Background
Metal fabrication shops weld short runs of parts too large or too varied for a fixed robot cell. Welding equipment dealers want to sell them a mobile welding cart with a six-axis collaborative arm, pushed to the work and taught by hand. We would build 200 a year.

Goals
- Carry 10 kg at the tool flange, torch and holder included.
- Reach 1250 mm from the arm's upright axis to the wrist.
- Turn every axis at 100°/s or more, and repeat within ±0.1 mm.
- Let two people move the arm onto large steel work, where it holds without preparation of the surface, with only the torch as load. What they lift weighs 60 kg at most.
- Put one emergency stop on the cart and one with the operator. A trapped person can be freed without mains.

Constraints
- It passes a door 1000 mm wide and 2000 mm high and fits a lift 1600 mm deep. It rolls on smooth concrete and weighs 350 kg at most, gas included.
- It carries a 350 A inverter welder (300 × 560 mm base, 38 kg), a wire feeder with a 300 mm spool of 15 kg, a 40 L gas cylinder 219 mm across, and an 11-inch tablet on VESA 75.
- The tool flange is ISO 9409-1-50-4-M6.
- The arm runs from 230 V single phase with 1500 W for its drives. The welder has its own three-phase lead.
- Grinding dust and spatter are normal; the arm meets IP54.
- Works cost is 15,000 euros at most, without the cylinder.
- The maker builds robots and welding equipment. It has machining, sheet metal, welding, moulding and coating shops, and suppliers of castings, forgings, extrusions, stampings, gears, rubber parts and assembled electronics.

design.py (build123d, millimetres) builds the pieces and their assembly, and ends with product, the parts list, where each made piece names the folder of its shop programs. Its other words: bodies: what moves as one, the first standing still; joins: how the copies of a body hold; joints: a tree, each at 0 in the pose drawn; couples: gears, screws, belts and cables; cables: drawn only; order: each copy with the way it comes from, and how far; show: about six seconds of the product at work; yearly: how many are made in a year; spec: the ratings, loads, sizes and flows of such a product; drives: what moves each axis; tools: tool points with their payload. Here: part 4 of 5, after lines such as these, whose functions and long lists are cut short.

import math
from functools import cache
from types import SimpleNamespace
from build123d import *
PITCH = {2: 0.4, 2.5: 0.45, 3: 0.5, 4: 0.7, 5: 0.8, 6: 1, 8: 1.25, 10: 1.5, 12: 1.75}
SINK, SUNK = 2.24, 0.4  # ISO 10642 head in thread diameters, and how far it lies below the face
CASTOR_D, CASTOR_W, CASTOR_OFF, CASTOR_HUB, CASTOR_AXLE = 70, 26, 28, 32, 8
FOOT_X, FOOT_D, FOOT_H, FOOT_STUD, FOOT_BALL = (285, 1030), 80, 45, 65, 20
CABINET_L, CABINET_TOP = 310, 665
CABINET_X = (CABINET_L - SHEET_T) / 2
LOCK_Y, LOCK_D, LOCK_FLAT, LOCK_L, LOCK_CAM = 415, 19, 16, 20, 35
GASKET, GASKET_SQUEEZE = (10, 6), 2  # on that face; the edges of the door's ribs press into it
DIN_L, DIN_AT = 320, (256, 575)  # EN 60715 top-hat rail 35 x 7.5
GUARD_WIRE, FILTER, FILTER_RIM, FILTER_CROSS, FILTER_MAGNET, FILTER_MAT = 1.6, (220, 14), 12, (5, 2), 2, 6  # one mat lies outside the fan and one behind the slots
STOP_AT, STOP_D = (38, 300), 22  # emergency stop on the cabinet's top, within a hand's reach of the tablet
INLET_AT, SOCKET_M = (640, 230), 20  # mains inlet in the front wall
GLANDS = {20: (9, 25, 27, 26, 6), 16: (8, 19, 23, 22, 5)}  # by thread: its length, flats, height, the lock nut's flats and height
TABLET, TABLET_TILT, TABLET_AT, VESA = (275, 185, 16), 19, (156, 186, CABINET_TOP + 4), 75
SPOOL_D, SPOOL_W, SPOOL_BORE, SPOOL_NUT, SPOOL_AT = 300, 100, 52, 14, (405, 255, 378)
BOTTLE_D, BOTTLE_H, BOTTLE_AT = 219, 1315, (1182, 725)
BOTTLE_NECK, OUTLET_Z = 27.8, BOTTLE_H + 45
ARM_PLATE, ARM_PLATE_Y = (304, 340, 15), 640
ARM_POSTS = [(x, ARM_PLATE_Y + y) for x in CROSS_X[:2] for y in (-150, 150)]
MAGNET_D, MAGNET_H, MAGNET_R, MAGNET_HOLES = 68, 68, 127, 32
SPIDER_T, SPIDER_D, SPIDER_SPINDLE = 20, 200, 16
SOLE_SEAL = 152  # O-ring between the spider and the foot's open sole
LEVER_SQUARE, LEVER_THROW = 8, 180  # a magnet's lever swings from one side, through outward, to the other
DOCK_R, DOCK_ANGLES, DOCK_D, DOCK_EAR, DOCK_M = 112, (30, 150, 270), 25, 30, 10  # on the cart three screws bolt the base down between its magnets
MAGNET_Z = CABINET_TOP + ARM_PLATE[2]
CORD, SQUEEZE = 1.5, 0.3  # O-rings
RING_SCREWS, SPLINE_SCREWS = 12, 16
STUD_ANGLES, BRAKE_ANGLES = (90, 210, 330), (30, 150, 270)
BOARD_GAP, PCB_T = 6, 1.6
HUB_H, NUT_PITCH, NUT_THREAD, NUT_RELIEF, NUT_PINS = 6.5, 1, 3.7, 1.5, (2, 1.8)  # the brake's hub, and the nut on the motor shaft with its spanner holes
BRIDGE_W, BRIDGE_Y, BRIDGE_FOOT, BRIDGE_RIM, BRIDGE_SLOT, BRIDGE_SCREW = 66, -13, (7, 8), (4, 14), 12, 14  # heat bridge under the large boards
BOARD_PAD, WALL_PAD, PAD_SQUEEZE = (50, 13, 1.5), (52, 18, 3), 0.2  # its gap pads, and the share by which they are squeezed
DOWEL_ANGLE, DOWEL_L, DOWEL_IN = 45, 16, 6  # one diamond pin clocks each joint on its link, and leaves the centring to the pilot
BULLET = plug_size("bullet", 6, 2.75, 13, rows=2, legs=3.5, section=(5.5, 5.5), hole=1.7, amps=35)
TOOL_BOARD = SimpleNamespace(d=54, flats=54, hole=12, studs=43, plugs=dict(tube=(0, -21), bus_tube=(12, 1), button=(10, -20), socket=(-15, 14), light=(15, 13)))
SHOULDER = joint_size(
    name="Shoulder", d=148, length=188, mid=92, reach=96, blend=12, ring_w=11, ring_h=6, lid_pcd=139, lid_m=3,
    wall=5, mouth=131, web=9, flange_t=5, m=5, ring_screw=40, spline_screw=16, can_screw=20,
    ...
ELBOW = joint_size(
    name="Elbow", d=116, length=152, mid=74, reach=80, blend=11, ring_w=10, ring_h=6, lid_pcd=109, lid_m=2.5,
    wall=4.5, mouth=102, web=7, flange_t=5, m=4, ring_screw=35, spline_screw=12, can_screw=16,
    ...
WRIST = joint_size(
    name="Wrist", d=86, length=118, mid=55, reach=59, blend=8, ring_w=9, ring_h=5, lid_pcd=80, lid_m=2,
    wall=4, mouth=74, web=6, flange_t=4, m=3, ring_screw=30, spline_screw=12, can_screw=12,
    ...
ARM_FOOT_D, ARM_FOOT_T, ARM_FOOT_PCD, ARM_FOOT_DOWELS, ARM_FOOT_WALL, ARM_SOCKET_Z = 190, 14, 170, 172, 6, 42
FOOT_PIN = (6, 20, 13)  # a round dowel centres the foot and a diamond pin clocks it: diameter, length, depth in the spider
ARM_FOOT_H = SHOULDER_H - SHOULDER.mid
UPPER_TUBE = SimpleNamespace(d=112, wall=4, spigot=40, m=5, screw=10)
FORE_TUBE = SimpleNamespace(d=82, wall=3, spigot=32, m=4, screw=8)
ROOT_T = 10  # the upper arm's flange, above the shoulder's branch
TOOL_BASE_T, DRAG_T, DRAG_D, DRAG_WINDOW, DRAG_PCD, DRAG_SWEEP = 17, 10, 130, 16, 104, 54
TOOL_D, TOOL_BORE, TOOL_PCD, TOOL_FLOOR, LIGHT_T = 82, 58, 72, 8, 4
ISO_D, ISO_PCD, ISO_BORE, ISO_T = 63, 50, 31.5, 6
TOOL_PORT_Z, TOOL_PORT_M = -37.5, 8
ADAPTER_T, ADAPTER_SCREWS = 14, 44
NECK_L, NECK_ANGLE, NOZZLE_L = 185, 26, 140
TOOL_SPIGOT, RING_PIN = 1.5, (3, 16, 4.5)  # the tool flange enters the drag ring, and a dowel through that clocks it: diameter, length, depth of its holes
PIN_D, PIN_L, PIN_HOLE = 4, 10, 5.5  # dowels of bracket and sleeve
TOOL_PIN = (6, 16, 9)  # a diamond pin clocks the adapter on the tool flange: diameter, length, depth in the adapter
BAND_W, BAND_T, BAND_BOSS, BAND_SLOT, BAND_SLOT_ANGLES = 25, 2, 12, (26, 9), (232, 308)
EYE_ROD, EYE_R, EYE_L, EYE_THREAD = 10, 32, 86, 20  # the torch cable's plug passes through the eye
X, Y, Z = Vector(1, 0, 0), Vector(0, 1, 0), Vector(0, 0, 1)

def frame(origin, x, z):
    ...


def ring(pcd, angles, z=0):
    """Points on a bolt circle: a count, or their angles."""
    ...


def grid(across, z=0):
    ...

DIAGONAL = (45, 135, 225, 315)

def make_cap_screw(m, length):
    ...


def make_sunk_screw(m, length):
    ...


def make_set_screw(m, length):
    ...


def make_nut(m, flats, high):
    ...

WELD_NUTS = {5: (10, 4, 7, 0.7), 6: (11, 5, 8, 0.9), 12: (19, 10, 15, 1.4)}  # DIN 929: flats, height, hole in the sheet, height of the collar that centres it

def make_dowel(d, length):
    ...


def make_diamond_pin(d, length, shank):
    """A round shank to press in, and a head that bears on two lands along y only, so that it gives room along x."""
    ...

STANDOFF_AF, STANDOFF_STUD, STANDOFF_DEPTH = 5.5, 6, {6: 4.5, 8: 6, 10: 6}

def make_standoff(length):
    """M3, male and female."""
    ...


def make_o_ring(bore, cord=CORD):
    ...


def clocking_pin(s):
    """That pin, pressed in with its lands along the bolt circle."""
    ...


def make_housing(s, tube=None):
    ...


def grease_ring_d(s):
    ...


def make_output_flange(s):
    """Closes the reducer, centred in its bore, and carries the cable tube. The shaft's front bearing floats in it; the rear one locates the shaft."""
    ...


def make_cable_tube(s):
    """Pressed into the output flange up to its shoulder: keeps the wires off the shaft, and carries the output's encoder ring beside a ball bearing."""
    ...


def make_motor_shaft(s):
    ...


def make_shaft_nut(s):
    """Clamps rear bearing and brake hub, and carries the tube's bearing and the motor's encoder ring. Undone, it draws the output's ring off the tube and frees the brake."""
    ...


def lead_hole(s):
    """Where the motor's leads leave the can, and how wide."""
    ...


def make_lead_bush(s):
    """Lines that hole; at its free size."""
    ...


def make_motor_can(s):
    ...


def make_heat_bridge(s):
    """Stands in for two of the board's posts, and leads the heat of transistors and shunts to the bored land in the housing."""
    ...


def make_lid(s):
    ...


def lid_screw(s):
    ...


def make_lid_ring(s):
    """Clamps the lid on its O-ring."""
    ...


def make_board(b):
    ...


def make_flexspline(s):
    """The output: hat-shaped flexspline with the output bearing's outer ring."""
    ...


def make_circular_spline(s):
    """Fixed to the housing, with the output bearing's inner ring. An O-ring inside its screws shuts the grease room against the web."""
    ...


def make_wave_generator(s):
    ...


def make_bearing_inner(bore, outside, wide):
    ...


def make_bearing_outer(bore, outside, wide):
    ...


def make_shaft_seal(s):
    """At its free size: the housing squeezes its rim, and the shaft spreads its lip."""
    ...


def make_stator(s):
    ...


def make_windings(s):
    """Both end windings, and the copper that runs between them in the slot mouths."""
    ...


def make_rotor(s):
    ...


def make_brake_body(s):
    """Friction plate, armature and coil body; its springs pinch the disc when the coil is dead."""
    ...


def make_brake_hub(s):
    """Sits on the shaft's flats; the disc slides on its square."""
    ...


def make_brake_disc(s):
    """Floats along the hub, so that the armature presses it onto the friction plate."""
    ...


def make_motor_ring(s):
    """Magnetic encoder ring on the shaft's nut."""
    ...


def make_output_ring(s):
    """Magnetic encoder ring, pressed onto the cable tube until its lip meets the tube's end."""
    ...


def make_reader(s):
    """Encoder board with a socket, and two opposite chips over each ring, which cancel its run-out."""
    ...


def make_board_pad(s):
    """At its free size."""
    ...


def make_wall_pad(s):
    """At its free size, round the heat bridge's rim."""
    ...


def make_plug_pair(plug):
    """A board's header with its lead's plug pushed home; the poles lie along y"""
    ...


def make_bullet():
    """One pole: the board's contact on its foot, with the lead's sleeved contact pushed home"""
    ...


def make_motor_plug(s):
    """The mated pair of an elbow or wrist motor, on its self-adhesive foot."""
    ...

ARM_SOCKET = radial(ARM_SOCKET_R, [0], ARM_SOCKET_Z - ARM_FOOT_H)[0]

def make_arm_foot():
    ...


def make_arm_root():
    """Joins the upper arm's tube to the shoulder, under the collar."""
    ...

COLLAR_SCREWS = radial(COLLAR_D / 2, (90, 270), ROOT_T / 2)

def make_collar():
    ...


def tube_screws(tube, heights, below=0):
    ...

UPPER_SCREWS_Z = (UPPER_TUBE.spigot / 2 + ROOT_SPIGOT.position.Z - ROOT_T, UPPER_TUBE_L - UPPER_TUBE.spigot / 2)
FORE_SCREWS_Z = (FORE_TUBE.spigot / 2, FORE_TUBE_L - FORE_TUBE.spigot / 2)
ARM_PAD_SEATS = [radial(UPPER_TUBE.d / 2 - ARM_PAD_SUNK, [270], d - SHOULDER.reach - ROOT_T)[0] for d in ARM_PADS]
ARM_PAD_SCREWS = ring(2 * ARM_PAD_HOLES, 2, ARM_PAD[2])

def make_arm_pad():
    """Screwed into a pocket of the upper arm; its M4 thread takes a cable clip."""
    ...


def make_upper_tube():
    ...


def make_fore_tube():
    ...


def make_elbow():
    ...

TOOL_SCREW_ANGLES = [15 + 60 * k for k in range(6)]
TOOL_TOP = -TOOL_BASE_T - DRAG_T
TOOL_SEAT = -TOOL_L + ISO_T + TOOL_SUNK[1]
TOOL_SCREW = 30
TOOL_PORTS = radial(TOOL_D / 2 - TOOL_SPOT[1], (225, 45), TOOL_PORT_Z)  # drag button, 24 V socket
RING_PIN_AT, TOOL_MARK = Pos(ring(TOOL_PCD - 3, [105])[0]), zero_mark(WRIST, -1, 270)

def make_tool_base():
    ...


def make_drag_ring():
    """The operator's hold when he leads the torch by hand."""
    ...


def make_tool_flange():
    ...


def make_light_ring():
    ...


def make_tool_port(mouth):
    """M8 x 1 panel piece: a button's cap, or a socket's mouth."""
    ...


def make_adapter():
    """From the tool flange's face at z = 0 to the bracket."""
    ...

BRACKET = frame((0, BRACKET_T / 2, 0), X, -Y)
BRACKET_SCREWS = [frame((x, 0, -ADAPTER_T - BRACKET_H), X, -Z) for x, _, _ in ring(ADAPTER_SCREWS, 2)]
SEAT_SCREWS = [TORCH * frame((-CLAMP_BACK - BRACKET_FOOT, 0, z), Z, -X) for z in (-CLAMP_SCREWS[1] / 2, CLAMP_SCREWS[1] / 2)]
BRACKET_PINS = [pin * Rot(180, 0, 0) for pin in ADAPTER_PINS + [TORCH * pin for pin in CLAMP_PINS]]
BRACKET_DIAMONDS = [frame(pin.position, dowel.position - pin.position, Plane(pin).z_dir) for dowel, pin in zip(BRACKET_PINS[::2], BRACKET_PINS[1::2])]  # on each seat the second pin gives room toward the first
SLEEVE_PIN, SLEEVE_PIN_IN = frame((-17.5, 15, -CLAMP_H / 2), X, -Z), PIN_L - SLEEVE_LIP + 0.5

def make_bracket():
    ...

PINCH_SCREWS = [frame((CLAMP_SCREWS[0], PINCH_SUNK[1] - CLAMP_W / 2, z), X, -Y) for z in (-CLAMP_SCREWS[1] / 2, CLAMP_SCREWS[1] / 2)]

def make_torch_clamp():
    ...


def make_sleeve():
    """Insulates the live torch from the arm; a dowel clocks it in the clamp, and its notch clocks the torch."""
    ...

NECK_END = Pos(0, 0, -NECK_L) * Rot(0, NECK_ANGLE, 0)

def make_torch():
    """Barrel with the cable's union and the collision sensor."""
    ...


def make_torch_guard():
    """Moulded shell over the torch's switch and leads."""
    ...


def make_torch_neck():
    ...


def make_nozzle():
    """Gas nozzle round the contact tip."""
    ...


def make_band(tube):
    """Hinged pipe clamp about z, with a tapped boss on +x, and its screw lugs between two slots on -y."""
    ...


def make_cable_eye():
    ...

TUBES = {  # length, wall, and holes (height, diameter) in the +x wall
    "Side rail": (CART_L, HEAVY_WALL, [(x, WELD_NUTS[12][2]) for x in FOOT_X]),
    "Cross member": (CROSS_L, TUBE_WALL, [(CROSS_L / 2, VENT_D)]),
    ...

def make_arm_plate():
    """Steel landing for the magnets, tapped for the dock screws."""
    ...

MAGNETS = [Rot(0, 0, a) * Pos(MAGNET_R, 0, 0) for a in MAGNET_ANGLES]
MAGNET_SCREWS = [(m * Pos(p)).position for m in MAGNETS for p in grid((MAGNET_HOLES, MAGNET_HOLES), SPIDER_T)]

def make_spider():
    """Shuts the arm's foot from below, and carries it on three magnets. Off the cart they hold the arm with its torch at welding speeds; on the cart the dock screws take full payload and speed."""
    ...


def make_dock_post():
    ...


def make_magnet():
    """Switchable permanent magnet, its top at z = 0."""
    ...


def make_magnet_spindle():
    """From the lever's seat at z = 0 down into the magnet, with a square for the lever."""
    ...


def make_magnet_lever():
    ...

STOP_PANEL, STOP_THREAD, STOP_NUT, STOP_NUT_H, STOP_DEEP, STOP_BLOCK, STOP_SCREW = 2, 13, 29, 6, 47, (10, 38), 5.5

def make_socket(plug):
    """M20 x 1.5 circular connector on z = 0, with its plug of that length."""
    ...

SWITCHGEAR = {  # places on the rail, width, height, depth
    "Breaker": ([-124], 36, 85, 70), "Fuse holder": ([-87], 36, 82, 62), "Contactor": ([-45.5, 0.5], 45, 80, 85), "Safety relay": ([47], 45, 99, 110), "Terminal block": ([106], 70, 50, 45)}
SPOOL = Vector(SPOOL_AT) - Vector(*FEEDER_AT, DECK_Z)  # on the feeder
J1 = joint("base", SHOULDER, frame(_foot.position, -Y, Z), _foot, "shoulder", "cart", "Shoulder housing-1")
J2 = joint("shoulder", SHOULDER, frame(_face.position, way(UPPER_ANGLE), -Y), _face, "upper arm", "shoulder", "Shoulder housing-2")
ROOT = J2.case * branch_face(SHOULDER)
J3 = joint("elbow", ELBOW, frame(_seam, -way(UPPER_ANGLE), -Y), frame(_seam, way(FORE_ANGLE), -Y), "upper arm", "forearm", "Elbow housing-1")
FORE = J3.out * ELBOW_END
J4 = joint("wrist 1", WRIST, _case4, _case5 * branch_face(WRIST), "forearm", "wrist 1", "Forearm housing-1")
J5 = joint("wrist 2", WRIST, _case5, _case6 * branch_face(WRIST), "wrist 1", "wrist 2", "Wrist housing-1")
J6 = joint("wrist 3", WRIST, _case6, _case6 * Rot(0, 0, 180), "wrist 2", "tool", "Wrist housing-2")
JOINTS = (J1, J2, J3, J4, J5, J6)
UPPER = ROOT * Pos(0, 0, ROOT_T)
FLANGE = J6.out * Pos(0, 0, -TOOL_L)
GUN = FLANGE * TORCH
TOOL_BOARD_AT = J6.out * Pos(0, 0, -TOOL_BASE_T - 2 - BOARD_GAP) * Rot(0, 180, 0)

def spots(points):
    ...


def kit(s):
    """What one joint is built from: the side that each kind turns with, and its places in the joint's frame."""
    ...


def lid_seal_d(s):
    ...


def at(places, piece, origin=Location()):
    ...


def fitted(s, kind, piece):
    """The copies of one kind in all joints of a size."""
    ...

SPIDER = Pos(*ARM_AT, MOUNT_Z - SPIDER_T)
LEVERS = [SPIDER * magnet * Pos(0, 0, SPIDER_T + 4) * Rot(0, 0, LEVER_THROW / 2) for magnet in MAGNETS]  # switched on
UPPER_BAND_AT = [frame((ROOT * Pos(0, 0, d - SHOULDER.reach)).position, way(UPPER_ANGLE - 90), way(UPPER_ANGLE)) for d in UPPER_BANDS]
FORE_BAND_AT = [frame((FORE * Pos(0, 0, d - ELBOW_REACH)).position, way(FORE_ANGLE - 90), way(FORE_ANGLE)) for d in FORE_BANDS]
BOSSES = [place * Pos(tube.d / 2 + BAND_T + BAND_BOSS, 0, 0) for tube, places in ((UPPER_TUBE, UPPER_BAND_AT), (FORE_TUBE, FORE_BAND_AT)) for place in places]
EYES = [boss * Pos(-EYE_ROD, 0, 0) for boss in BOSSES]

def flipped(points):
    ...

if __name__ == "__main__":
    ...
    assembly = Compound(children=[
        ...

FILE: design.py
        Pos(CABINET_X, ARM_PLATE_Y, CABINET_TOP) * make_arm_plate(),  # Arm plate-1
        *at([(*p, MAGNET_Z - SUNK) for p in ARM_POSTS], make_sunk_screw(8, 25)),  # Plate screw
        *at(MAGNETS, make_magnet(), SPIDER),  # Magnet
        *at(LEVERS, make_magnet_spindle()),  # Magnet spindle
        *at(LEVERS, make_magnet_lever()),  # Magnet lever
        SPIDER * make_spider(),  # Spider-1
        SPIDER * Pos(0, 0, SPIDER_T - (CORD - SQUEEZE) / 2) * make_o_ring(SOLE_SEAL),  # Sole seal-1
        *at([p - Z * SUNK for p in MAGNET_SCREWS], make_sunk_screw(6, 30), SPIDER),  # Magnet screw
        SPIDER * Pos(ARM_FOOT_DOWELS / 2, 0, SPIDER_T - FOOT_PIN[2]) * make_dowel(*FOOT_PIN[:2]),  # Foot dowel-1
        SPIDER * Pos(-ARM_FOOT_DOWELS / 2, 0, SPIDER_T - FOOT_PIN[2]) * make_diamond_pin(*FOOT_PIN),  # Foot diamond pin-1
        *at(ring(2 * DOCK_R, DOCK_ANGLES, -MAGNET_H), make_dock_post(), SPIDER),  # Dock post
        *at(ring(2 * DOCK_R, DOCK_ANGLES, SPIDER_T), make_cap_screw(DOCK_M, 100), SPIDER),  # Dock screw
        J1.out * make_arm_foot(),  # Arm foot-1
        *at(ring(ARM_FOOT_PCD, DIAGONAL, ARM_FOOT_T - ARM_FOOT_H), make_cap_screw(8, 30), J1.out),  # Foot screw
        J1.out * ARM_SOCKET * make_socket(36),  # Arm socket-1
        *at([J1.case, J2.case], make_housing(SHOULDER)),  # Shoulder housing
        ROOT * make_arm_root(),  # Arm root-1
        ROOT * clocking_pin(SHOULDER) * make_diamond_pin(SHOULDER.m, DOWEL_L, DOWEL_IN),  # Root dowel-1

        *at(ring(SHOULDER.ring_pcd, RING_SCREWS, ROOT_T), make_cap_screw(5, 25), ROOT),  # Root screw
        ROOT * make_collar(),  # Collar-1
        *at([p * Pos(0, 0, -0.02) for p in COLLAR_SCREWS], make_set_screw(4, 4), ROOT),  # Collar screw
        UPPER * make_upper_tube(),  # Upper tube-1
        *at(tube_screws(UPPER_TUBE, UPPER_SCREWS_Z, SUNK), make_sunk_screw(UPPER_TUBE.m, UPPER_TUBE.screw), UPPER),  # Upper tube screw
        *at(ARM_PAD_SEATS, make_arm_pad(), UPPER),  # Arm pad
        *at([seat * Pos(x, y, z - SUNK) for seat in ARM_PAD_SEATS for x, y, z in ARM_PAD_SCREWS], make_sunk_screw(3, 8), UPPER),  # Arm pad screw
        J3.case * make_housing(ELBOW, UPPER_TUBE),  # Elbow housing-1
        J3.out * make_elbow(),  # Elbow-1
        FORE * make_fore_tube(),  # Fore tube-1
        *at(tube_screws(FORE_TUBE, FORE_SCREWS_Z, SUNK), make_sunk_screw(FORE_TUBE.m, FORE_TUBE.screw), FORE),  # Fore tube screw
        J4.case * make_housing(WRIST, FORE_TUBE),  # Forearm housing-1
        *at([J5.case, J6.case], make_housing(WRIST)),  # Wrist housing
        J6.out * make_tool_base(),  # Tool base-1
        *at(flipped(ring(TOOL_BOARD.studs, STUD_ANGLES, -TOOL_BASE_T - 2)), make_standoff(BOARD_GAP), J6.out),  # Tool board post
        TOOL_BOARD_AT * make_board(TOOL_BOARD),  # Tool board-1
        *at(ring(TOOL_BOARD.studs, STUD_ANGLES, PCB_T), make_cap_screw(3, 5), TOOL_BOARD_AT),  # Tool board screw
        J6.out * make_drag_ring(),  # Drag ring-1
        J6.out * RING_PIN_AT * Pos(0, 0, (TOOL_TOP + TOOL_SPIGOT - TOOL_BASE_T - RING_PIN[1]) / 2) * make_dowel(*RING_PIN[:2]),  # Ring dowel-1
        J6.out * make_light_ring(),  # Light ring-1
        J6.out * make_tool_flange(),  # Tool flange-1
        *at(flipped(ring(TOOL_PCD, TOOL_SCREW_ANGLES, TOOL_SEAT)), make_cap_screw(4, TOOL_SCREW), J6.out),  # Tool screw
        J6.out * TOOL_PORTS[0] * make_tool_port(1),  # Drag button-1
        J6.out * TOOL_PORTS[1] * make_tool_port(-7),  # Tool socket-1
        FLANGE * Rot(0, 0, 90) * Pos(ISO_PCD / 2, 0, -TOOL_PIN[2]) * make_diamond_pin(*TOOL_PIN),  # Tool dowel-1
        FLANGE * make_adapter(),  # Adapter-1
        *at(flipped(ring(ISO_PCD, DIAGONAL, 6 - ADAPTER_T)), make_cap_screw(6, 16), FLANGE),  # Adapter screw
        FLANGE * BRACKET * make_bracket(),  # Bracket-1
        *at([pin * Pos(0, 0, -PIN_L / 2) for pin in BRACKET_PINS[::2]], make_dowel(PIN_D, PIN_L), FLANGE),  # Bracket dowel
        *at([pin * Pos(0, 0, -PIN_L / 2) for pin in BRACKET_DIAMONDS], make_diamond_pin(PIN_D, PIN_L, PIN_L / 2), FLANGE),  # Bracket diamond pin
        *at(BRACKET_SCREWS, make_cap_screw(6, 35), FLANGE),  # Bracket screw
        GUN * make_torch_clamp(),  # Torch clamp-1
        GUN * SLEEVE_PIN * Pos(0, 0, -SLEEVE_PIN_IN) * make_dowel(PIN_D, PIN_L),  # Sleeve dowel-1
        *at(SEAT_SCREWS, make_cap_screw(6, 25), FLANGE),  # Seat screw
        *at(PINCH_SCREWS, make_cap_screw(5, 35), GUN),  # Pinch screw
        GUN * make_sleeve(),  # Sleeve-1
        GUN * make_torch(),  # Torch-1
        GUN * make_torch_guard(),  # Torch guard-1
        GUN * make_torch_neck(),  # Torch neck-1
        GUN * NECK_END * Pos(0, 0, -NOZZLE_L) * make_nozzle(),  # Nozzle-1
        *at(UPPER_BAND_AT, make_band(UPPER_TUBE)),  # Upper band
        *at(FORE_BAND_AT, make_band(FORE_TUBE)),  # Fore band
        *at(EYES, make_cable_eye()),  # Cable eye
        *at([boss * frame((0, 0, 0), Z, X) for boss in BOSSES], make_nut(EYE_ROD, 16, 5)),  # Eye nut
        *fitted(SHOULDER, "output flange", make_output_flange(SHOULDER)),  # Shoulder output flange
        *fitted(SHOULDER, "dowel", make_diamond_pin(SHOULDER.m, DOWEL_L, DOWEL_IN)),  # Shoulder dowel
        *fitted(SHOULDER, "cable tube", make_cable_tube(SHOULDER)),  # Shoulder cable tube
        *fitted(SHOULDER, "grease seal", make_o_ring(grease_ring_d(SHOULDER))),  # Shoulder grease seal
        *fitted(SHOULDER, "front bearing", make_bearing_outer(*SHOULDER.bearing)),  # Shoulder front bearing
        *fitted(SHOULDER, "front race", make_bearing_inner(*SHOULDER.bearing)),  # Shoulder front race
        *fitted(SHOULDER, "flexspline", make_flexspline(SHOULDER)),  # Shoulder flexspline
        *fitted(SHOULDER, "circular spline", make_circular_spline(SHOULDER)),  # Shoulder circular spline
        *fitted(SHOULDER, "wave generator", make_wave_generator(SHOULDER)),  # Shoulder wave generator
        *fitted(SHOULDER, "motor shaft", make_motor_shaft(SHOULDER)),  # Shoulder motor shaft
        *fitted(SHOULDER, "wave screw", make_cap_screw(SHOULDER.wave_m, SHOULDER.wave_screw)),  # Shoulder wave screw
        *fitted(SHOULDER, "ring screw", make_cap_screw(SHOULDER.m, SHOULDER.ring_screw)),  # Shoulder ring screw
        *fitted(SHOULDER, "spline seal", make_o_ring(*SHOULDER.spline_seal)),  # Shoulder spline seal
        *fitted(SHOULDER, "gap seal", make_o_ring(SHOULDER.gear_d)),  # Shoulder gap seal
        *fitted(SHOULDER, "spline screw", make_cap_screw(SHOULDER.m, SHOULDER.spline_screw)),  # Shoulder spline screw
        *fitted(SHOULDER, "shaft seal", make_shaft_seal(SHOULDER)),  # Shoulder shaft seal
        *fitted(SHOULDER, "rotor", make_rotor(SHOULDER)),  # Shoulder rotor
        *fitted(SHOULDER, "motor can", make_motor_can(SHOULDER)),  # Shoulder motor can
        *fitted(SHOULDER, "lead bush", make_lead_bush(SHOULDER)),  # Shoulder lead bush
        *fitted(SHOULDER, "stator", make_stator(SHOULDER)),  # Shoulder stator
        *fitted(SHOULDER, "windings", make_windings(SHOULDER)),  # Shoulder windings
        *fitted(SHOULDER, "can screw", make_cap_screw(SHOULDER.m, SHOULDER.can_screw)),  # Shoulder can screw
        *fitted(SHOULDER, "rear bearing", make_bearing_outer(*SHOULDER.bearing)),  # Shoulder rear bearing
        *fitted(SHOULDER, "rear race", make_bearing_inner(*SHOULDER.bearing)),  # Shoulder rear race
        *fitted(SHOULDER, "brake", make_brake_body(SHOULDER)),  # Shoulder brake
        *fitted(SHOULDER, "brake disc", make_brake_disc(SHOULDER)),  # Shoulder brake disc
        *fitted(SHOULDER, "brake screw", make_cap_screw(SHOULDER.brake_m, SHOULDER.brake_screw)),  # Shoulder brake screw
        *fitted(SHOULDER, "brake hub", make_brake_hub(SHOULDER)),  # Shoulder brake hub
        *fitted(SHOULDER, "shaft nut", make_shaft_nut(SHOULDER)),  # Shoulder shaft nut
        *fitted(SHOULDER, "tube bearing", make_bearing_outer(*SHOULDER.tail)),  # Shoulder tube bearing
        *fitted(SHOULDER, "tube race", make_bearing_inner(*SHOULDER.tail)),  # Shoulder tube race
        *fitted(SHOULDER, "motor ring", make_motor_ring(SHOULDER)),  # Shoulder motor ring
        *fitted(SHOULDER, "output ring", make_output_ring(SHOULDER)),  # Shoulder output ring
        *fitted(SHOULDER, "reader post", make_standoff(SHOULDER.reader_gap)),  # Shoulder reader post
        *fitted(SHOULDER, "reader", make_reader(SHOULDER)),  # Shoulder reader
        *fitted(SHOULDER, "board post", make_standoff(BOARD_GAP)),  # Shoulder board post
        *fitted(SHOULDER, "board", make_board(SHOULDER.board)),  # Shoulder board
        *fitted(SHOULDER, "board screw", make_cap_screw(3, 5)),  # Shoulder board screw
        *fitted(SHOULDER, "branch plug", make_plug_pair(SHOULDER.board.branch)),  # Shoulder branch plug
        *fitted(SHOULDER, "tube plug", make_plug_pair(SHOULDER.board.tube)),  # Shoulder tube plug
        *fitted(SHOULDER, "motor plug", make_plug_pair(SHOULDER.board.motor)),  # Shoulder motor plug
        *fitted(SHOULDER, "heat bridge", make_heat_bridge(SHOULDER)),  # Shoulder heat bridge
        *fitted(SHOULDER, "board pad", make_board_pad(SHOULDER)),  # Shoulder board pad
        *fitted(SHOULDER, "wall pad", make_wall_pad(SHOULDER)),  # Shoulder wall pad
        *fitted(SHOULDER, "bridge screw", make_cap_screw(3, BRIDGE_SCREW)),  # Shoulder bridge screw
        *fitted(SHOULDER, "lid", make_lid(SHOULDER)),  # Shoulder lid
        *fitted(SHOULDER, "lid seal", make_o_ring(lid_seal_d(SHOULDER))),  # Shoulder lid seal
        *fitted(SHOULDER, "lid ring", make_lid_ring(SHOULDER)),  # Shoulder lid ring
        *fitted(SHOULDER, "lid screw", make_cap_screw(SHOULDER.lid_m, lid_screw(SHOULDER))),  # Shoulder lid screw
        *fitted(ELBOW, "output flange", make_output_flange(ELBOW)),  # Elbow output flange
        *fitted(ELBOW, "dowel", make_diamond_pin(ELBOW.m, DOWEL_L, DOWEL_IN)),  # Elbow dowel
        *fitted(ELBOW, "cable tube", make_cable_tube(ELBOW)),  # Elbow cable tube
        *fitted(ELBOW, "grease seal", make_o_ring(grease_ring_d(ELBOW))),  # Elbow grease seal
        *fitted(ELBOW, "front bearing", make_bearing_outer(*ELBOW.bearing)),  # Elbow front bearing
        *fitted(ELBOW, "front race", make_bearing_inner(*ELBOW.bearing)),  # Elbow front race
        *fitted(ELBOW, "flexspline", make_flexspline(ELBOW)),  # Elbow flexspline
        *fitted(ELBOW, "circular spline", make_circular_spline(ELBOW)),  # Elbow circular spline
        *fitted(ELBOW, "wave generator", make_wave_generator(ELBOW)),  # Elbow wave generator
        *fitted(ELBOW, "motor shaft", make_motor_shaft(ELBOW)),  # Elbow motor shaft
        *fitted(ELBOW, "wave screw", make_cap_screw(ELBOW.wave_m, ELBOW.wave_screw)),  # Elbow wave screw
        *fitted(ELBOW, "ring screw", make_cap_screw(ELBOW.m, ELBOW.ring_screw)),  # Elbow ring screw
        *fitted(ELBOW, "spline seal", make_o_ring(*ELBOW.spline_seal)),  # Elbow spline seal
        *fitted(ELBOW, "gap seal", make_o_ring(ELBOW.gear_d)),  # Elbow gap seal
        *fitted(ELBOW, "spline screw", make_cap_screw(ELBOW.m, ELBOW.spline_screw)),  # Elbow spline screw
        *fitted(ELBOW, "shaft seal", make_shaft_seal(ELBOW)),  # Elbow shaft seal
        *fitted(ELBOW, "rotor", make_rotor(ELBOW)),  # Elbow rotor
        *fitted(ELBOW, "motor can", make_motor_can(ELBOW)),  # Elbow motor can
        *fitted(ELBOW, "lead bush", make_lead_bush(ELBOW)),  # Elbow lead bush
        *fitted(ELBOW, "stator", make_stator(ELBOW)),  # Elbow stator
        *fitted(ELBOW, "windings", make_windings(ELBOW)),  # Elbow windings
        *fitted(ELBOW, "can screw", make_cap_screw(ELBOW.m, ELBOW.can_screw)),  # Elbow can screw
        *fitted(ELBOW, "rear bearing", make_bearing_outer(*ELBOW.bearing)),  # Elbow rear bearing
        *fitted(ELBOW, "rear race", make_bearing_inner(*ELBOW.bearing)),  # Elbow rear race
        *fitted(ELBOW, "brake", make_brake_body(ELBOW)),  # Elbow brake
        *fitted(ELBOW, "brake disc", make_brake_disc(ELBOW)),  # Elbow brake disc
        *fitted(ELBOW, "brake screw", make_cap_screw(ELBOW.brake_m, ELBOW.brake_screw)),  # Elbow brake screw
        *fitted(ELBOW, "brake hub", make_brake_hub(ELBOW)),  # Elbow brake hub
        *fitted(ELBOW, "shaft nut", make_shaft_nut(ELBOW)),  # Elbow shaft nut
        *fitted(ELBOW, "tube bearing", make_bearing_outer(*ELBOW.tail)),  # Elbow tube bearing
        *fitted(ELBOW, "tube race", make_bearing_inner(*ELBOW.tail)),  # Elbow tube race
        *fitted(ELBOW, "motor ring", make_motor_ring(ELBOW)),  # Elbow motor ring
        *fitted(ELBOW, "output ring", make_output_ring(ELBOW)),  # Elbow output ring
        *fitted(ELBOW, "reader post", make_standoff(ELBOW.reader_gap)),  # Elbow reader post
        *fitted(ELBOW, "reader", make_reader(ELBOW)),  # Elbow reader
        *fitted(ELBOW, "board post", make_standoff(BOARD_GAP)),  # Elbow board post
        *fitted(ELBOW, "board", make_board(ELBOW.board)),  # Elbow board
        *fitted(ELBOW, "board screw", make_cap_screw(3, 5)),  # Elbow board screw
        *fitted(ELBOW, "branch plug", make_plug_pair(ELBOW.board.branch)),  # Elbow branch plug
        *fitted(ELBOW, "tube plug", make_bullet()),  # Elbow tube plug
        *fitted(ELBOW, "motor plug", make_motor_plug(ELBOW)),  # Elbow motor plug
        *fitted(ELBOW, "heat bridge", make_heat_bridge(ELBOW)),  # Elbow heat bridge
        *fitted(ELBOW, "board pad", make_board_pad(ELBOW)),  # Elbow board pad
        *fitted(ELBOW, "wall pad", make_wall_pad(ELBOW)),  # Elbow wall pad
        *fitted(ELBOW, "bridge screw", make_cap_screw(3, BRIDGE_SCREW)),  # Elbow bridge screw
        *fitted(ELBOW, "lid", make_lid(ELBOW)),  # Elbow lid
        *fitted(ELBOW, "lid seal", make_o_ring(lid_seal_d(ELBOW))),  # Elbow lid seal
        *fitted(ELBOW, "lid ring", make_lid_ring(ELBOW)),  # Elbow lid ring
        *fitted(ELBOW, "lid screw", make_cap_screw(ELBOW.lid_m, lid_screw(ELBOW))),  # Elbow lid screw
        *fitted(WRIST, "output flange", make_output_flange(WRIST)),  # Wrist output flange
        *fitted(WRIST, "dowel", make_diamond_pin(WRIST.m, DOWEL_L, DOWEL_IN)),  # Wrist dowel
        *fitted(WRIST, "cable tube", make_cable_tube(WRIST)),  # Wrist cable tube
        *fitted(WRIST, "grease seal", make_o_ring(grease_ring_d(WRIST))),  # Wrist grease seal
        *fitted(WRIST, "front bearing", make_bearing_outer(*WRIST.bearing)),  # Wrist front bearing
        *fitted(WRIST, "front race", make_bearing_inner(*WRIST.bearing)),  # Wrist front race
        *fitted(WRIST, "flexspline", make_flexspline(WRIST)),  # Wrist flexspline
        *fitted(WRIST, "circular spline", make_circular_spline(WRIST)),  # Wrist circular spline
        *fitted(WRIST, "wave generator", make_wave_generator(WRIST)),  # Wrist wave generator
        *fitted(WRIST, "motor shaft", make_motor_shaft(WRIST)),  # Wrist motor shaft
        *fitted(WRIST, "wave screw", make_cap_screw(WRIST.wave_m, WRIST.wave_screw)),  # Wrist wave screw
        *fitted(WRIST, "ring screw", make_cap_screw(WRIST.m, WRIST.ring_screw)),  # Wrist ring screw
        *fitted(WRIST, "spline seal", make_o_ring(*WRIST.spline_seal)),  # Wrist spline seal
        *fitted(WRIST, "gap seal", make_o_ring(WRIST.gear_d)),  # Wrist gap seal
        *fitted(WRIST, "spline screw", make_cap_screw(WRIST.m, WRIST.spline_screw)),  # Wrist spline screw
        *fitted(WRIST, "shaft seal", make_shaft_seal(WRIST)),  # Wrist shaft seal
        *fitted(WRIST, "rotor", make_rotor(WRIST)),  # Wrist rotor
        *fitted(WRIST, "motor can", make_motor_can(WRIST)),  # Wrist motor can
        *fitted(WRIST, "lead bush", make_lead_bush(WRIST)),  # Wrist lead bush
        *fitted(WRIST, "stator", make_stator(WRIST)),  # Wrist stator
        *fitted(WRIST, "windings", make_windings(WRIST)),  # Wrist windings
        *fitted(WRIST, "can screw", make_cap_screw(WRIST.m, WRIST.can_screw)),  # Wrist can screw
        *fitted(WRIST, "rear bearing", make_bearing_outer(*WRIST.bearing)),  # Wrist rear bearing
        *fitted(WRIST, "rear race", make_bearing_inner(*WRIST.bearing)),  # Wrist rear race
        *fitted(WRIST, "brake", make_brake_body(WRIST)),  # Wrist brake
        *fitted(WRIST, "brake disc", make_brake_disc(WRIST)),  # Wrist brake disc
        *fitted(WRIST, "brake screw", make_cap_screw(WRIST.brake_m, WRIST.brake_screw)),  # Wrist brake screw
        *fitted(WRIST, "brake hub", make_brake_hub(WRIST)),  # Wrist brake hub
        *fitted(WRIST, "shaft nut", make_shaft_nut(WRIST)),  # Wrist shaft nut
        *fitted(WRIST, "tube bearing", make_bearing_outer(*WRIST.tail)),  # Wrist tube bearing
        *fitted(WRIST, "tube race", make_bearing_inner(*WRIST.tail)),  # Wrist tube race
        *fitted(WRIST, "motor ring", make_motor_ring(WRIST)),  # Wrist motor ring
        *fitted(WRIST, "output ring", make_output_ring(WRIST)),  # Wrist output ring
        *fitted(WRIST, "reader post", make_standoff(WRIST.reader_gap)),  # Wrist reader post
        *fitted(WRIST, "reader", make_reader(WRIST)),  # Wrist reader
        *fitted(WRIST, "board post", make_standoff(BOARD_GAP)),  # Wrist board post
        *fitted(WRIST, "board", make_board(WRIST.board)),  # Wrist board
        *fitted(WRIST, "board screw", make_cap_screw(3, 5)),  # Wrist board screw
        *fitted(WRIST, "branch plug", make_bullet()),  # Wrist branch plug
        *fitted(WRIST, "tube plug", make_bullet()),  # Wrist tube plug
        *fitted(WRIST, "motor plug", make_motor_plug(WRIST)),  # Wrist motor plug
        *fitted(WRIST, "lid", make_lid(WRIST)),  # Wrist lid
        *fitted(WRIST, "lid seal", make_o_ring(lid_seal_d(WRIST))),  # Wrist lid seal
        *fitted(WRIST, "lid ring", make_lid_ring(WRIST)),  # Wrist lid ring
        *fitted(WRIST, "lid screw", make_cap_screw(WRIST.lid_m, lid_screw(WRIST))),  # Wrist lid screw
    ])


# ---------------------------------------------------------------- the product

ALU, STEEL, SHEET = "aluminium 6061-T6", "mild steel S235", "steel DC01"
CASTING = "aluminium A356"
WHITE, SHELL, BLUE = "#eef0f2 paint", "#ecebe4 paint", "#1268c0 paint"


def xyz(v):
    return [round(c, 4) for c in (v.position if isinstance(v, Location) else Vector(v))]


def axis_of(place, local=Z):
    return (place * Pos(local)).position - place.position


def many(name, count, first=1):
    return [f"{name}-{k}" for k in range(first, first + count)]


def named(j, *kinds):
    """The copies of those kinds in one joint."""
    number = [other for other in JOINTS if other.size is j.size].index(j)
    return [copy for kind in kinds for count in [len(kit(j.size)[kind][1])] for copy in many(f"{j.size.name} {kind}", count, number * count + 1)]


def made(name, material, finish, folder=None, **more):
    return {name: {"folder": folder or name.lower().replace(" ", "_"), "material": material, "finish": finish, **more}}


def bought(name, sold_as, material=None, finish=None, grams=None, threads=None):
    entry = {"bought": sold_as, "material": material, "finish": finish, "grams": grams, "threads": threads}
    return {name: {key: value for key, value in entry.items() if value}}


def thread(d, places, length, male=False, pitch=None):
    """Threads that run down from each place."""
    return [{"male": male, "d": d, "pitch": pitch or PITCH[d], "from": xyz(p), "to": xyz(p * Pos(0, 0, -length))} for p in spots(places)]


def diamond_pin(name, d, length, shank):
    return bought(name, f"diamond locating pin {d} m6 x {length}, hardened and ground, its press shank {shank:g} long as a dowel pin to ISO 8734", "hardened steel", "bright steel", round(0.0078 * make_diamond_pin(d, length, shank).volume, 1))


def joint_pieces(s):
    n, (reducer_g, stator_g, rotor_g, brake_g) = s.name, s.grams
    reducer = f"strain wave reducer, hat type {s.gear} with crossed roller bearing, {s.ratio} to 1, {s.gear_nm[0]} N m rated, {s.gear_nm[1]} average, {s.gear_nm[2]} peak"
    motor = f"frameless torque motor {s.motor_d} x {s.stack}, bore {s.rotor_bore}, {s.motor_nm} N m, 48 V {s.watts} W, with thermistor"
    brake = f"spring-applied hollow brake {s.brake_nm} N m, 24 V 8 W, {s.can_d} x {s.brake_t}"
    encoder = f"dual magnetic ring encoder {s.board.studs + 8}, absolute 19 bit, 5 V"
    bearing, tail = ("thin section ball bearing {} x {} x {}, sealed".format(*size) for size in (s.bearing, s.tail))
    race_g = round(s.bearing[0] * 0.3)
    cooling = [made(f"{n} heat bridge", ALU, "aluminium"), bought(f"{n} bridge screw", f"ISO4762 M3x{BRIDGE_SCREW}"),
               *(bought(f"{n} {kind} pad", "thermal gap pad {} x {} x {}, 5 W/mK, self-adhesive".format(*size), "silicone", "grey rubber", round(0.003 * math.prod(size))) for kind, size in (("board", BOARD_PAD), ("wall", WALL_PAD)))]
    pieces = {}
    for entry in (
        made(f"{n} output flange", ALU, "aluminium"), made(f"{n} cable tube", ALU, "aluminium"), made(f"{n} motor can", ALU, "aluminium"),
        made(f"{n} motor shaft", "alloy steel 42CrMo4", "bright steel", threads=thread(s.nut_m, [(0, 0, s.shaft_end)], NUT_THREAD, True, NUT_PITCH)),
        made(f"{n} shaft nut", "free-cutting steel 11SMnPb30", "bright steel", threads=thread(s.nut_m, [(0, 0, s.tail_z)], s.tail_z - s.relief_z - 0.7, False, NUT_PITCH)),
        made(f"{n} lid", ALU, SHELL), made(f"{n} lid ring", ALU, "#e8501e paint"), made(f"{n} board", "FR4", "green", s.board.folder),
        bought(f"{n} flexspline", reducer, "alloy steel", "grey steel", round(0.52 * reducer_g)),
        bought(f"{n} circular spline", reducer, "alloy steel", "bright steel", round(0.38 * reducer_g), thread(s.m, ring(s.spline_pcd, SPLINE_SCREWS, s.spline_z), s.spline_screw - s.web + 2)),
        bought(f"{n} wave generator", reducer, "alloy steel", "bright steel", round(0.1 * reducer_g)),
        bought(f"{n} stator", motor, "laminated silicon steel", "steel", round(0.63 * stator_g)), bought(f"{n} windings", motor, "copper, potted", "copper", round(0.37 * stator_g)),
        bought(f"{n} rotor", motor, "steel ring with neodymium magnets", "nickel", rotor_g),
        bought(f"{n} brake", brake, "steel", "zinc steel", round(0.88 * brake_g), thread(3, ring(s.board.studs, STUD_ANGLES, s.brake_z + s.brake_t), 7.5)),
        bought(f"{n} brake disc", brake, "lined steel disc", "black linings", round(0.09 * brake_g)), bought(f"{n} brake hub", brake, "steel", "bright steel", round(0.03 * brake_g)),
        bought(f"{n} reader", encoder, "FR4", "green", round(s.board.studs / 5)),
        *(bought(f"{n} {kind} ring", encoder, "steel with a magnetic face", "black", round(0.0075 * shape(s).volume)) for kind, shape in (("motor", make_motor_ring), ("output", make_output_ring))),
        *(bought(f"{n} {end} {part}", bearing, "bearing steel", "bright steel", share * race_g) for end in ("front", "rear") for part, share in (("bearing", 2), ("race", 1))),
        *(bought(f"{n} tube {part}", tail, "bearing steel", "bright steel", round(share * s.tail[0] * s.tail[2] / 25)) for part, share in (("bearing", 2), ("race", 1))),
        bought(f"{n} lead bush", f"flanged cable bush, a grommet for a {lead_hole(s)[1]} mm hole", "silicone", "black rubber", 0.1),
        bought(f"{n} shaft seal", "rotary shaft seal {} x {} x {}, type A".format(*s.seal), "rubber FKM", "black rubber", round(s.seal[0] / 5)),
        bought(f"{n} gap seal", f"ORING {s.gear_d}x{CORD}"), bought(f"{n} spline seal", "ORING {}x{}".format(*s.spline_seal)),
        diamond_pin(f"{n} dowel", s.m, DOWEL_L, DOWEL_IN), bought(f"{n} grease seal", f"ORING {grease_ring_d(s)}x{CORD}"), bought(f"{n} lid seal", f"ORING {lid_seal_d(s):g}x{CORD}"),
        *(bought(f"{n} {kind} screw", f"ISO4762 M{m}x{length}") for kind, m, length in (
            ("ring", s.m, s.ring_screw), ("spline", s.m, s.spline_screw), ("can", s.m, s.can_screw), ("wave", s.wave_m, s.wave_screw), ("brake", s.brake_m, s.brake_screw), ("board", 3, 5), ("lid", s.lid_m, lid_screw(s)))),
        *(power_plug(s, name) for name in ("branch", "tube", "motor")),
        standoff(f"{n} reader post", s.reader_gap), standoff(f"{n} board post", BOARD_GAP), *([] if s is WRIST else cooling),
    ):
        pieces |= entry
    return pieces


def power_plug(s, kind):
    name, plug = f"{s.name} {kind} plug", getattr(s.board, kind)
    if plug.inline:
        return bought(name, f"in-line connector pair {plug.inline[0]}, 3 poles, keyed, {plug.amps} A, on a self-adhesive foot", "PA6", "yellow plastic", round(0.0019 * math.prod(plug.inline[1:])))
    if plug is BULLET:
        return bought(name, f"board connector, single-pole right-angle 3.5 mm bullet contact with its sleeved mate, {plug.amps} A", "brass", "black plastic", 1.5)
    return bought(name, f"board connector {plug.name} with its mating plug, keyed, {plug.amps:g} A", "PA6", "yellow plastic" if "XT" in plug.name else "black plastic", round(0.0015 * make_plug_pair(plug).volume))


def standoff(name, length):
    return bought(name, f"male-female hexagon standoff M3 x {length} + 6, 5.5 across flats, brass", "brass", "brass", 0.22 * length, thread(3, [(0, 0, -0.75)], STANDOFF_STUD - 0.75, True) + thread(3, [(0, 0, length)], STANDOFF_DEPTH[length]))


def weld_nut(name, m, grams):
    _, high, _, collar = WELD_NUTS[m]
    return bought(name, f"hexagon weld nut DIN 929 M{m}, unplated", STEEL, WHITE, grams, thread(m, [(0, 0, high + collar)], high + collar))


def gland(name, m, cables):
    sold_as, (stem, *_, nut) = f"nylon cable gland M{m} with lock nut, grips {cables} mm", GLANDS[m]
    return bought(name, sold_as, "PA6", "black plastic", m // 2, thread(m, [(0, 0, 0)], stem - 1, True, 1.5)) | bought(f"{name} nut", sold_as, "PA6", "black plastic", 2, thread(m, [(0, 0, nut)], nut, False, 1.5))


CASTOR = f"swivel castor with brake, {CASTOR_D} x {CASTOR_W} nylon, plate 80 x 70, 200 kg"
LEVELLER = f"levelling foot M12 x {FOOT_STUD}, base {FOOT_D}, 500 kg"
HINGE = "lift-off flag hinge 50 x 50 x 2, welded, 12 kg a pair"
CAM_LOCK = f"cam lock {LOCK_D} x {LOCK_L}, cam {LOCK_CAM}"
E_STOP = "emergency stop button 22 mm, 40 mm head, twist release, 2 NC"
SELECTOR = "selector switch 22 mm, two latched positions, 1 NO and 1 NC, 60 V DC 3 A"
AIR_FILTER = "air filter {0} x {0} x {1}, washable G3 mat in a frame with a strip magnet".format(*FILTER)
POWER_SOURCE = "inverter MIG/MAG welding power source 350 A, 3 x 400 V 14 kVA, with breaker, fan, robot interface and two-channel stop input"
FEED = "wire feeder 24 V 80 W with four rolls, gas solenoid valve and braked spool hub"
GUN_NAME = "robot MIG torch 350 A, air-cooled, with collision sensor and 4 m cable"
COMPUTER = "rugged 11 inch tablet, 12 V 20 W, VESA 75"
GAS = "gas cylinder 40 L, argon and carbon dioxide, 150 bar"
INLET_NAME = "mains inlet connector M20, 3 poles, 250 V 16 A"
REEL_NAME = "spool D300 of 1.0 mm coppered welding wire, 15 kg"
MAGNET_NAME = f"switchable permanent magnet 68 x 68, 3 kN, with detents at on and off, {LEVER_THROW} degrees apart"
HAND_UNIT = "hand-held pendant 24 V with emergency stop (2 NC), reset button, enabling switch, holding magnet of 85 N and 5 m lead"
LASHING = "lashing strap 25 mm with cam buckle, 1 m, 250 daN"

pieces = {}

for entry in (
    *(made(name, STEEL, WHITE) for name in (*TUBES, "Castor pad", "Deck", "Hook", "Post cap", "Equipment pan")),
    *(made(name, SHEET, WHITE) for name in ("Cabinet shell", "Front wall", "Rear wall", "Door", "Door stop")),
    made("Near panel", SHEET, BLUE), made("Far panel", SHEET, BLUE), made("Grip lug", STEEL, "#c8161d paint"), made("Grip", "aluminium 6063-T6", "black paint"), made("Tablet stand", STEEL, "black paint"),
    made("Arm plate", STEEL, "zinc steel"), made("Spider", ALU, "black anodised aluminium"), made("Dock post", ALU, "black anodised aluminium"),
    *(made(name, CASTING, SHELL) for name in ("Arm foot", "Shoulder housing", "Elbow housing", "Elbow", "Forearm housing", "Wrist housing")),
    made("Upper tube", ALU, SHELL), made("Fore tube", ALU, SHELL), made("Arm pad", ALU, SHELL), made("Arm root", ALU, "aluminium"), made("Collar", ALU, "#8b8f94 paint"),
    made("Tool base", ALU, SHELL), made("Drag ring", ALU, "#1d5426 anodised aluminium"), made("Tool board", "FR4", "green"),
    *(made(name, ALU, "aluminium") for name in ("Tool flange", "Adapter", "Bracket", "Torch clamp")),
    made("Sleeve", "phenolic laminate", "dark brown plastic"), made("Cable eye", "stainless steel 304", "stainless steel 304"),
    *(bought(name, sold_as) for name, sold_as in {
        "Grip screw": "ISO7380 M6x20", "Saddle screw": "ISO7380 M6x20", "Castor screw": "ISO7380 M8x12", "Foot nut": "ISO4035 M12", "Pan screw": "ISO7380 M5x10", "Fan screw": "ISO7380 M4x16", "Fan nut": "ISO10511 M4",
        "Door stud": "STUD M5x10", "Door nut": "ISO7040 M5", "Dock screw": f"ISO4762 M{DOCK_M}x100", "Sole seal": f"ORING {SOLE_SEAL}x{CORD}", "Chopper screw": "ISO7380 M5x12", "Chopper nut": "ISO7040 M5",
        "Battery screw": "ISO7380 M5x12", "Battery nut": "ISO7040 M5",
        "Lock washer": "ISO7089 M4", "Lock screw": "ISO7380 M4x8", "Stand screw": "ISO7380 M5x12", "Stand nut": "ISO7040 M5", "Tablet screw": "ISO7380 M4x8", "Deck screw": "ISO4762 M6x12", "Plate screw": "ISO10642 M8x25", "Magnet screw": "ISO10642 M6x30",
        "Foot dowel": "ISO2338 {}x{}".format(*FOOT_PIN[:2]), "Foot screw": "ISO4762 M8x30", "Root screw": "ISO4762 M5x25", "Collar screw": "ISO4026 M4x4", "Upper tube screw": f"ISO10642 M{UPPER_TUBE.m}x{UPPER_TUBE.screw}",
        "Fore tube screw": f"ISO10642 M{FORE_TUBE.m}x{FORE_TUBE.screw}", "Tool board screw": "ISO4762 M3x5", "Tool screw": f"ISO4762 M4x{TOOL_SCREW}", "Adapter screw": "ISO4762 M6x16",
        "Ring dowel": "ISO2338 {}x{}".format(*RING_PIN), "Bracket dowel": f"ISO2338 {PIN_D}x{PIN_L}", "Sleeve dowel": f"ISO2338 {PIN_D}x{PIN_L}", "Arm pad screw": "ISO10642 M3x8",
        "Bracket screw": "ISO4762 M6x35", "Seat screw": "ISO4762 M6x25", "Pinch screw": "ISO4762 M5x35", "Eye nut": f"ISO4035 M{EYE_ROD}"}.items()),
    diamond_pin("Foot diamond pin", *FOOT_PIN), diamond_pin("Root dowel", SHOULDER.m, DOWEL_L, DOWEL_IN), diamond_pin("Tool dowel", *TOOL_PIN), diamond_pin("Bracket diamond pin", PIN_D, PIN_L, PIN_L / 2),
    standoff("Tool board post", BOARD_GAP),
    weld_nut("Weld nut", 12, 14), weld_nut("Deck nut", 6, 3), weld_nut("Pan nut", 5, 2),
    *(bought(name, f"tube end plug, plug for tube 40 x 40 x {walls}", "polyethylene", "white plastic", 9) for name, walls in (("Post plug", "1-2.5"), ("Rail plug", "3-4"))),
    bought("Hook plug", "tube end plug, plug for round tube 25", "polyethylene", "white plastic", 3),
    bought("Rivet nut", "rivet nut M6, flat head, steel", "zinc steel", "zinc steel", 4, thread(6, [(0, 0, 1)], 14)),
    bought("Cylinder saddle", "wall saddle for gas cylinders of 200 to 230 mm", "PA6-GF30", "black plastic", 130),
    bought("Cylinder strap", LASHING, "polyester fabric", "black fabric", 32), bought("Strap buckle", LASHING, "zinc die-cast", "zinc", 60),
    bought("Hinge pin leaf", HINGE, STEEL, WHITE, 24), bought("Hinge door leaf", HINGE, STEEL, WHITE, 17),
    bought("Lock barrel", CAM_LOCK, "zinc die-cast", "chrome", 22, thread(LOCK_D, [(0, 0, 0)], LOCK_L, True, 1)), bought("Lock plug", CAM_LOCK, "zinc die-cast", "chrome", 14, thread(4, [(0, 0, 5.9 - LOCK_L)], 8)),
    bought("Lock cam", CAM_LOCK, "zinc steel", "zinc steel", 9),
    bought("Lock nut", CAM_LOCK, "zinc steel", "zinc steel", 3, thread(LOCK_D, [(0, 0, 3)], 3, False, 1)),
    bought("Castor plate", CASTOR, "zinc steel", "zinc steel", 160), bought("Castor fork", CASTOR, "zinc steel", "zinc steel", 270), bought("Castor wheel", CASTOR, "PA6", "#d9d6b8 plastic", 85),
    bought("Foot stud", LEVELLER, "zinc steel", "zinc steel", 125, thread(12, [(0, 0, FOOT_STUD)], FOOT_STUD, True)), bought("Foot base", LEVELLER, "PA6", "black plastic", 55),
    bought("Power supply", "enclosed power supply 230 V to 48 V 1500 W, 32 A, with fans, remote on and soft start", "aluminium", "aluminium", 3000),
    bought("Controller", "robot controller 230 V 100 W, with CAN, welder interface, 24 V and 12 V outputs", "steel", "dark grey paint", 2100),
    bought("Brake chopper", "brake chopper for 48 V drives, opens at 50 V, with its 1.5 ohm resistor: 150 W lasting, 1600 W for 2 s", "aluminium", "aluminium", 900),
    bought("Release battery", "backup battery unit 48 V 1.5 Ah, LiFePO4, with protection board, thermistor, 2 A fuse and charger 24 V 10 W", "aluminium", "aluminium", 1400),
    bought("DIN rail", f"top-hat rail EN 60715 35 x 7.5, {DIN_L} long", "zinc steel", "zinc steel", 110),
    bought("Breaker", "circuit breaker with earth leakage trip (RCBO), 2 poles C10, 30 mA, 230 V, for DIN rail", "PA6", "white plastic", 240), bought("Contactor", "DC contactor 2 poles 40 A with mirror contact, coil 24 V 4 W, for DIN rail", "PA6", "grey plastic", 420),
    bought("Fuse holder", "double fuse holder 10 x 38 with DC fuses of 32 A and 2 A, for DIN rail", "PA6", "white plastic", 130),
    bought("Safety relay", "safety relay 24 V 2 W, two channels, three instant safety contacts and two delayed by 0.5 s, feedback loop, for DIN rail", "PA6", "yellow plastic", 320), bought("Terminal block", "terminal block 10 ways, 41 A, for DIN rail", "PA6", "grey plastic", 130),
    bought("Earth terminal", "crimp ring terminal M5, bare, 1.5-2.5 mm2", "copper", "tin", 0.8),
    bought("Fan", "axial fan 120 x 120 x 38, 24 V 7 W, 185 m3/h", "PBT", "black plastic", 300), bought("Fan guard", "wire finger guard for a 120 mm fan", "steel", "chrome", 45),
    bought("Filter magnet", AIR_FILTER, "flexible ferrite magnet", "black plastic", 70), bought("Filter frame", AIR_FILTER, "ABS", "grey plastic", 80), bought("Filter mat", AIR_FILTER, "polyester felt", "dark grey felt", 8),
    bought("Door gasket", "self-adhesive foam gasket strip {} x {}, 1.7 m".format(*GASKET), "polyurethane foam", "black foam", 15),
    bought("Stop body", E_STOP, "PA6", "yellow plastic", 14, thread(STOP_D, [(0, 0, -0.5)], STOP_THREAD - 0.5, True, 1.5)), bought("Stop head", E_STOP, "PA6", "red plastic", 14),
    bought("Stop nut", E_STOP, "PA6", "grey plastic", 4, thread(STOP_D, [(0, 0, -STOP_PANEL)], STOP_NUT_H, False, 1.5)), bought("Stop contacts", E_STOP, "PA6", "grey plastic", 28),
    bought("Release body", SELECTOR, "PA6", "black plastic", 14, thread(STOP_D, [(0, 0, -0.5)], STOP_THREAD - 0.5, True, 1.5)), bought("Release knob", SELECTOR, "PA6", "black plastic", 6),
    bought("Release nut", SELECTOR, "PA6", "grey plastic", 4, thread(STOP_D, [(0, 0, -STOP_PANEL)], STOP_NUT_H, False, 1.5)), bought("Release contacts", SELECTOR, "PA6", "grey plastic", 28),
    bought("Pendant", HAND_UNIT, "PC-ABS", "yellow plastic", 380), bought("Pendant stop", HAND_UNIT, "PA6", "red plastic", 14), bought("Pendant magnet", HAND_UNIT, "neodymium magnet", "black", 45),
    bought("Mains inlet", INLET_NAME, "PA6", "black plastic", 25, thread(SOCKET_M, [(0, 0, 0)], 14, True, 1.5)), bought("Inlet nut", INLET_NAME, "PA6", "black plastic", 4, thread(SOCKET_M, [(0, 0, 5)], 5, False, 1.5)),
    gland("Arm gland", 20, "7 to 13"), gland("Data gland", 16, "4.5 to 10"),
    bought("Tablet", COMPUTER, "PC-ABS", "black plastic", 680, thread(4, [(x, y + TABLET[1] / 2, 8) for x, y, _ in grid((VESA, VESA))], 8)), bought("Screen", COMPUTER, "glass", "#dfe8f7 plastic", 120),
    bought("Welder", POWER_SOURCE, "steel", "#1b1a1f paint", 37500), bought("Welder breaker", POWER_SOURCE, "PA6", "white plastic", 45), bought("Welder cover", POWER_SOURCE, "ABS", "#c9cbb0 plastic", 80),
    bought("Feeder", FEED, "steel", "#1b1a1f paint", 11000, thread(40, [frame((SPOOL.X + SPOOL_W / 2, SPOOL.Y, SPOOL.Z), Y, -X)], SPOOL_NUT, True, 3)),
    bought("Spool nut", FEED, "PA6", "black plastic", 30, thread(40, [(0, 0, SPOOL_NUT)], SPOOL_NUT, False, 3)),
    bought("Spool", REEL_NAME, "PS", "#26262b plastic", 750), bought("Wire", REEL_NAME, "coppered steel", "copper", 15000),
    bought("Gas cylinder", GAS, "steel", "#6b6a68 paint", 61000, thread(BOTTLE_NECK, [(0, 0, BOTTLE_H)], 30, False, 1.814)),
    bought("Cylinder valve", "gas cylinder valve PZ27.8, outlet G5/8", "brass", "#23272a paint", 700, thread(22.9, [frame((-58, 0, OUTLET_Z - BOTTLE_H), Z, -X)], 14, True, 1.814) + thread(BOTTLE_NECK, [(0, 0, 0)], 25, True, 1.814)),
    bought("Regulator", "gas regulator 150 bar to 25 L/min with gauge, G5/8", "brass", "#7d6428 brass", 900, thread(22.9, [frame((14, 0, 0), Z, X)], 14, False, 1.814)),
    bought("Work clamp", "welding work clamp 350 A", "brass", "brass", 420), bought("Welder plug", "plug IEC 60309 32 A 400 V, 4 poles", "PA6", "red plastic", 240),
    bought("Magnet", MAGNET_NAME, "steel", "#5c1622 paint", 1690, thread(6, grid((MAGNET_HOLES, MAGNET_HOLES)), 14)),
    bought("Magnet spindle", MAGNET_NAME, "steel", "bright steel", 60), bought("Magnet lever", f"push-on lever handle 55 long, for a square of {LEVER_SQUARE}", "zinc die-cast", "black paint", 60),
    bought("Arm socket", "circular connector M20 with its plug, 2 x 40 A and 4 signal poles, keyed", "brass", "black", 70, thread(SOCKET_M, [(0, 0, 0)], 14, True, 1.5)),
    bought("Light ring", f"LED light ring {TOOL_D} x {LIGHT_T}, 5 V 0.3 W", "PC", "#3fae58 plastic", 3),
    bought("Drag button", "panel push button M8, 24 V 0.5 A", "stainless steel 304", "stainless steel 304", 4, thread(TOOL_PORT_M, [(0, 0, 0)], 9, True, 1)),
    bought("Tool socket", "panel socket M8, 8 poles, 24 V 1.5 A", "brass", "nickel", 3, thread(TOOL_PORT_M, [(0, 0, 0)], 9, True, 1)),
    bought("Torch", GUN_NAME, "brass and aluminium", "aluminium", 620), bought("Torch guard", GUN_NAME, "PA6-GF30", "black plastic", 50), bought("Torch neck", GUN_NAME, "copper in silicone", "black rubber", 170),
    bought("Nozzle", GUN_NAME, "copper", "#6b6350 brass", 90),
    *(bought(name, f"hinged pipe clamp {tube.d} with M{EYE_ROD} boss", "spring steel", "#2c3c50 steel", round(1.5 * tube.d), thread(EYE_ROD, [frame((tube.d / 2 + BAND_T + BAND_BOSS, 0, 0), Z, X)], BAND_BOSS))
      for name, tube in (("Upper band", UPPER_TUBE), ("Fore band", FORE_TUBE))),
    *(joint_pieces(s) for s in (SHOULDER, ELBOW, WRIST)),
):
    pieces |= entry
for name in ("Post plug", "Rail plug", "Hook plug", "Cylinder strap"):
    pieces[name]["flexible"] = True

FOOT_PINS = ["Foot dowel-1", "Foot diamond pin-1"]
FLANGE_PINS, SEAT_PINS = ([f"Bracket dowel-{k}", f"Bracket diamond pin-{k}"] for k in (1, 2))
TOOL_END = ["Tool base-1", *many("Tool board post", 3), "Tool board-1", *many("Tool board screw", 3), "Drag ring-1", "Ring dowel-1", "Light ring-1", "Tool flange-1", *many("Tool screw", 6), "Drag button-1", "Tool socket-1"]
GUN_PARTS = ["Torch-1", "Torch guard-1", "Torch neck-1", "Nozzle-1"]
RAIL_UNITS = [copy for name, (places, *_) in SWITCHGEAR.items() for copy in many(name, len(places))]
bodies = {
    "cart": ["Deck-1"],
    "shoulder": [],
    "upper arm": ["Arm root-1", "Root dowel-1", *many("Arm pad", 2), *many("Arm pad screw", 4), *many("Root screw", RING_SCREWS), "Collar-1", *many("Collar screw", 2), "Upper tube-1", *many("Upper tube screw", 8), *many("Upper band", 2), *many("Cable eye", 2), *many("Eye nut", 2)],
    "forearm": ["Elbow-1", "Fore tube-1", *many("Fore tube screw", 8), *many("Fore band", 2), *many("Cable eye", 2, 3), *many("Eye nut", 2, 3)],
    "wrist 1": [], "wrist 2": [],
    "tool": [*TOOL_END, "Tool dowel-1", "Adapter-1", *many("Adapter screw", 4), "Bracket-1", *FLANGE_PINS, *SEAT_PINS, *many("Bracket screw", 2), "Torch clamp-1", "Sleeve dowel-1", *many("Seat screw", 2), *many("Pinch screw", 2), "Sleeve-1", *GUN_PARTS],
    "door": ["Door-1", *many("Hinge door leaf", 2), "Door stud-1", "Earth terminal-3", "Door nut-1", "Lock barrel-1", "Lock nut-1"],
    "lock": ["Lock plug-1", "Lock cam-1", "Lock washer-1", "Lock screw-1"], "stop": ["Stop head-1"], "pendant stop": ["Pendant stop-1"], "release": ["Release knob-1"],
    **{f"castor {part} {k}": [f"Castor {part}-{k}"] for k in range(1, 5) for part in ("fork", "wheel")},
    **{f"magnet switch {k}": [f"Magnet spindle-{k}", f"Magnet lever-{k}"] for k in range(1, 4)},
}
for j in JOINTS:
    bodies[j.bodies["case"]].append(j.housing)
    for kind, (side, _) in kit(j.size).items():
        bodies.setdefault(j.bodies[side], []).extend(named(j, kind))


def welds(*groups):
    """Welds from the first copy of each group to the others: MIG seams, and projection welds at the nuts."""
    return [[first, other, "weld"] for first, *others in groups for other in others]
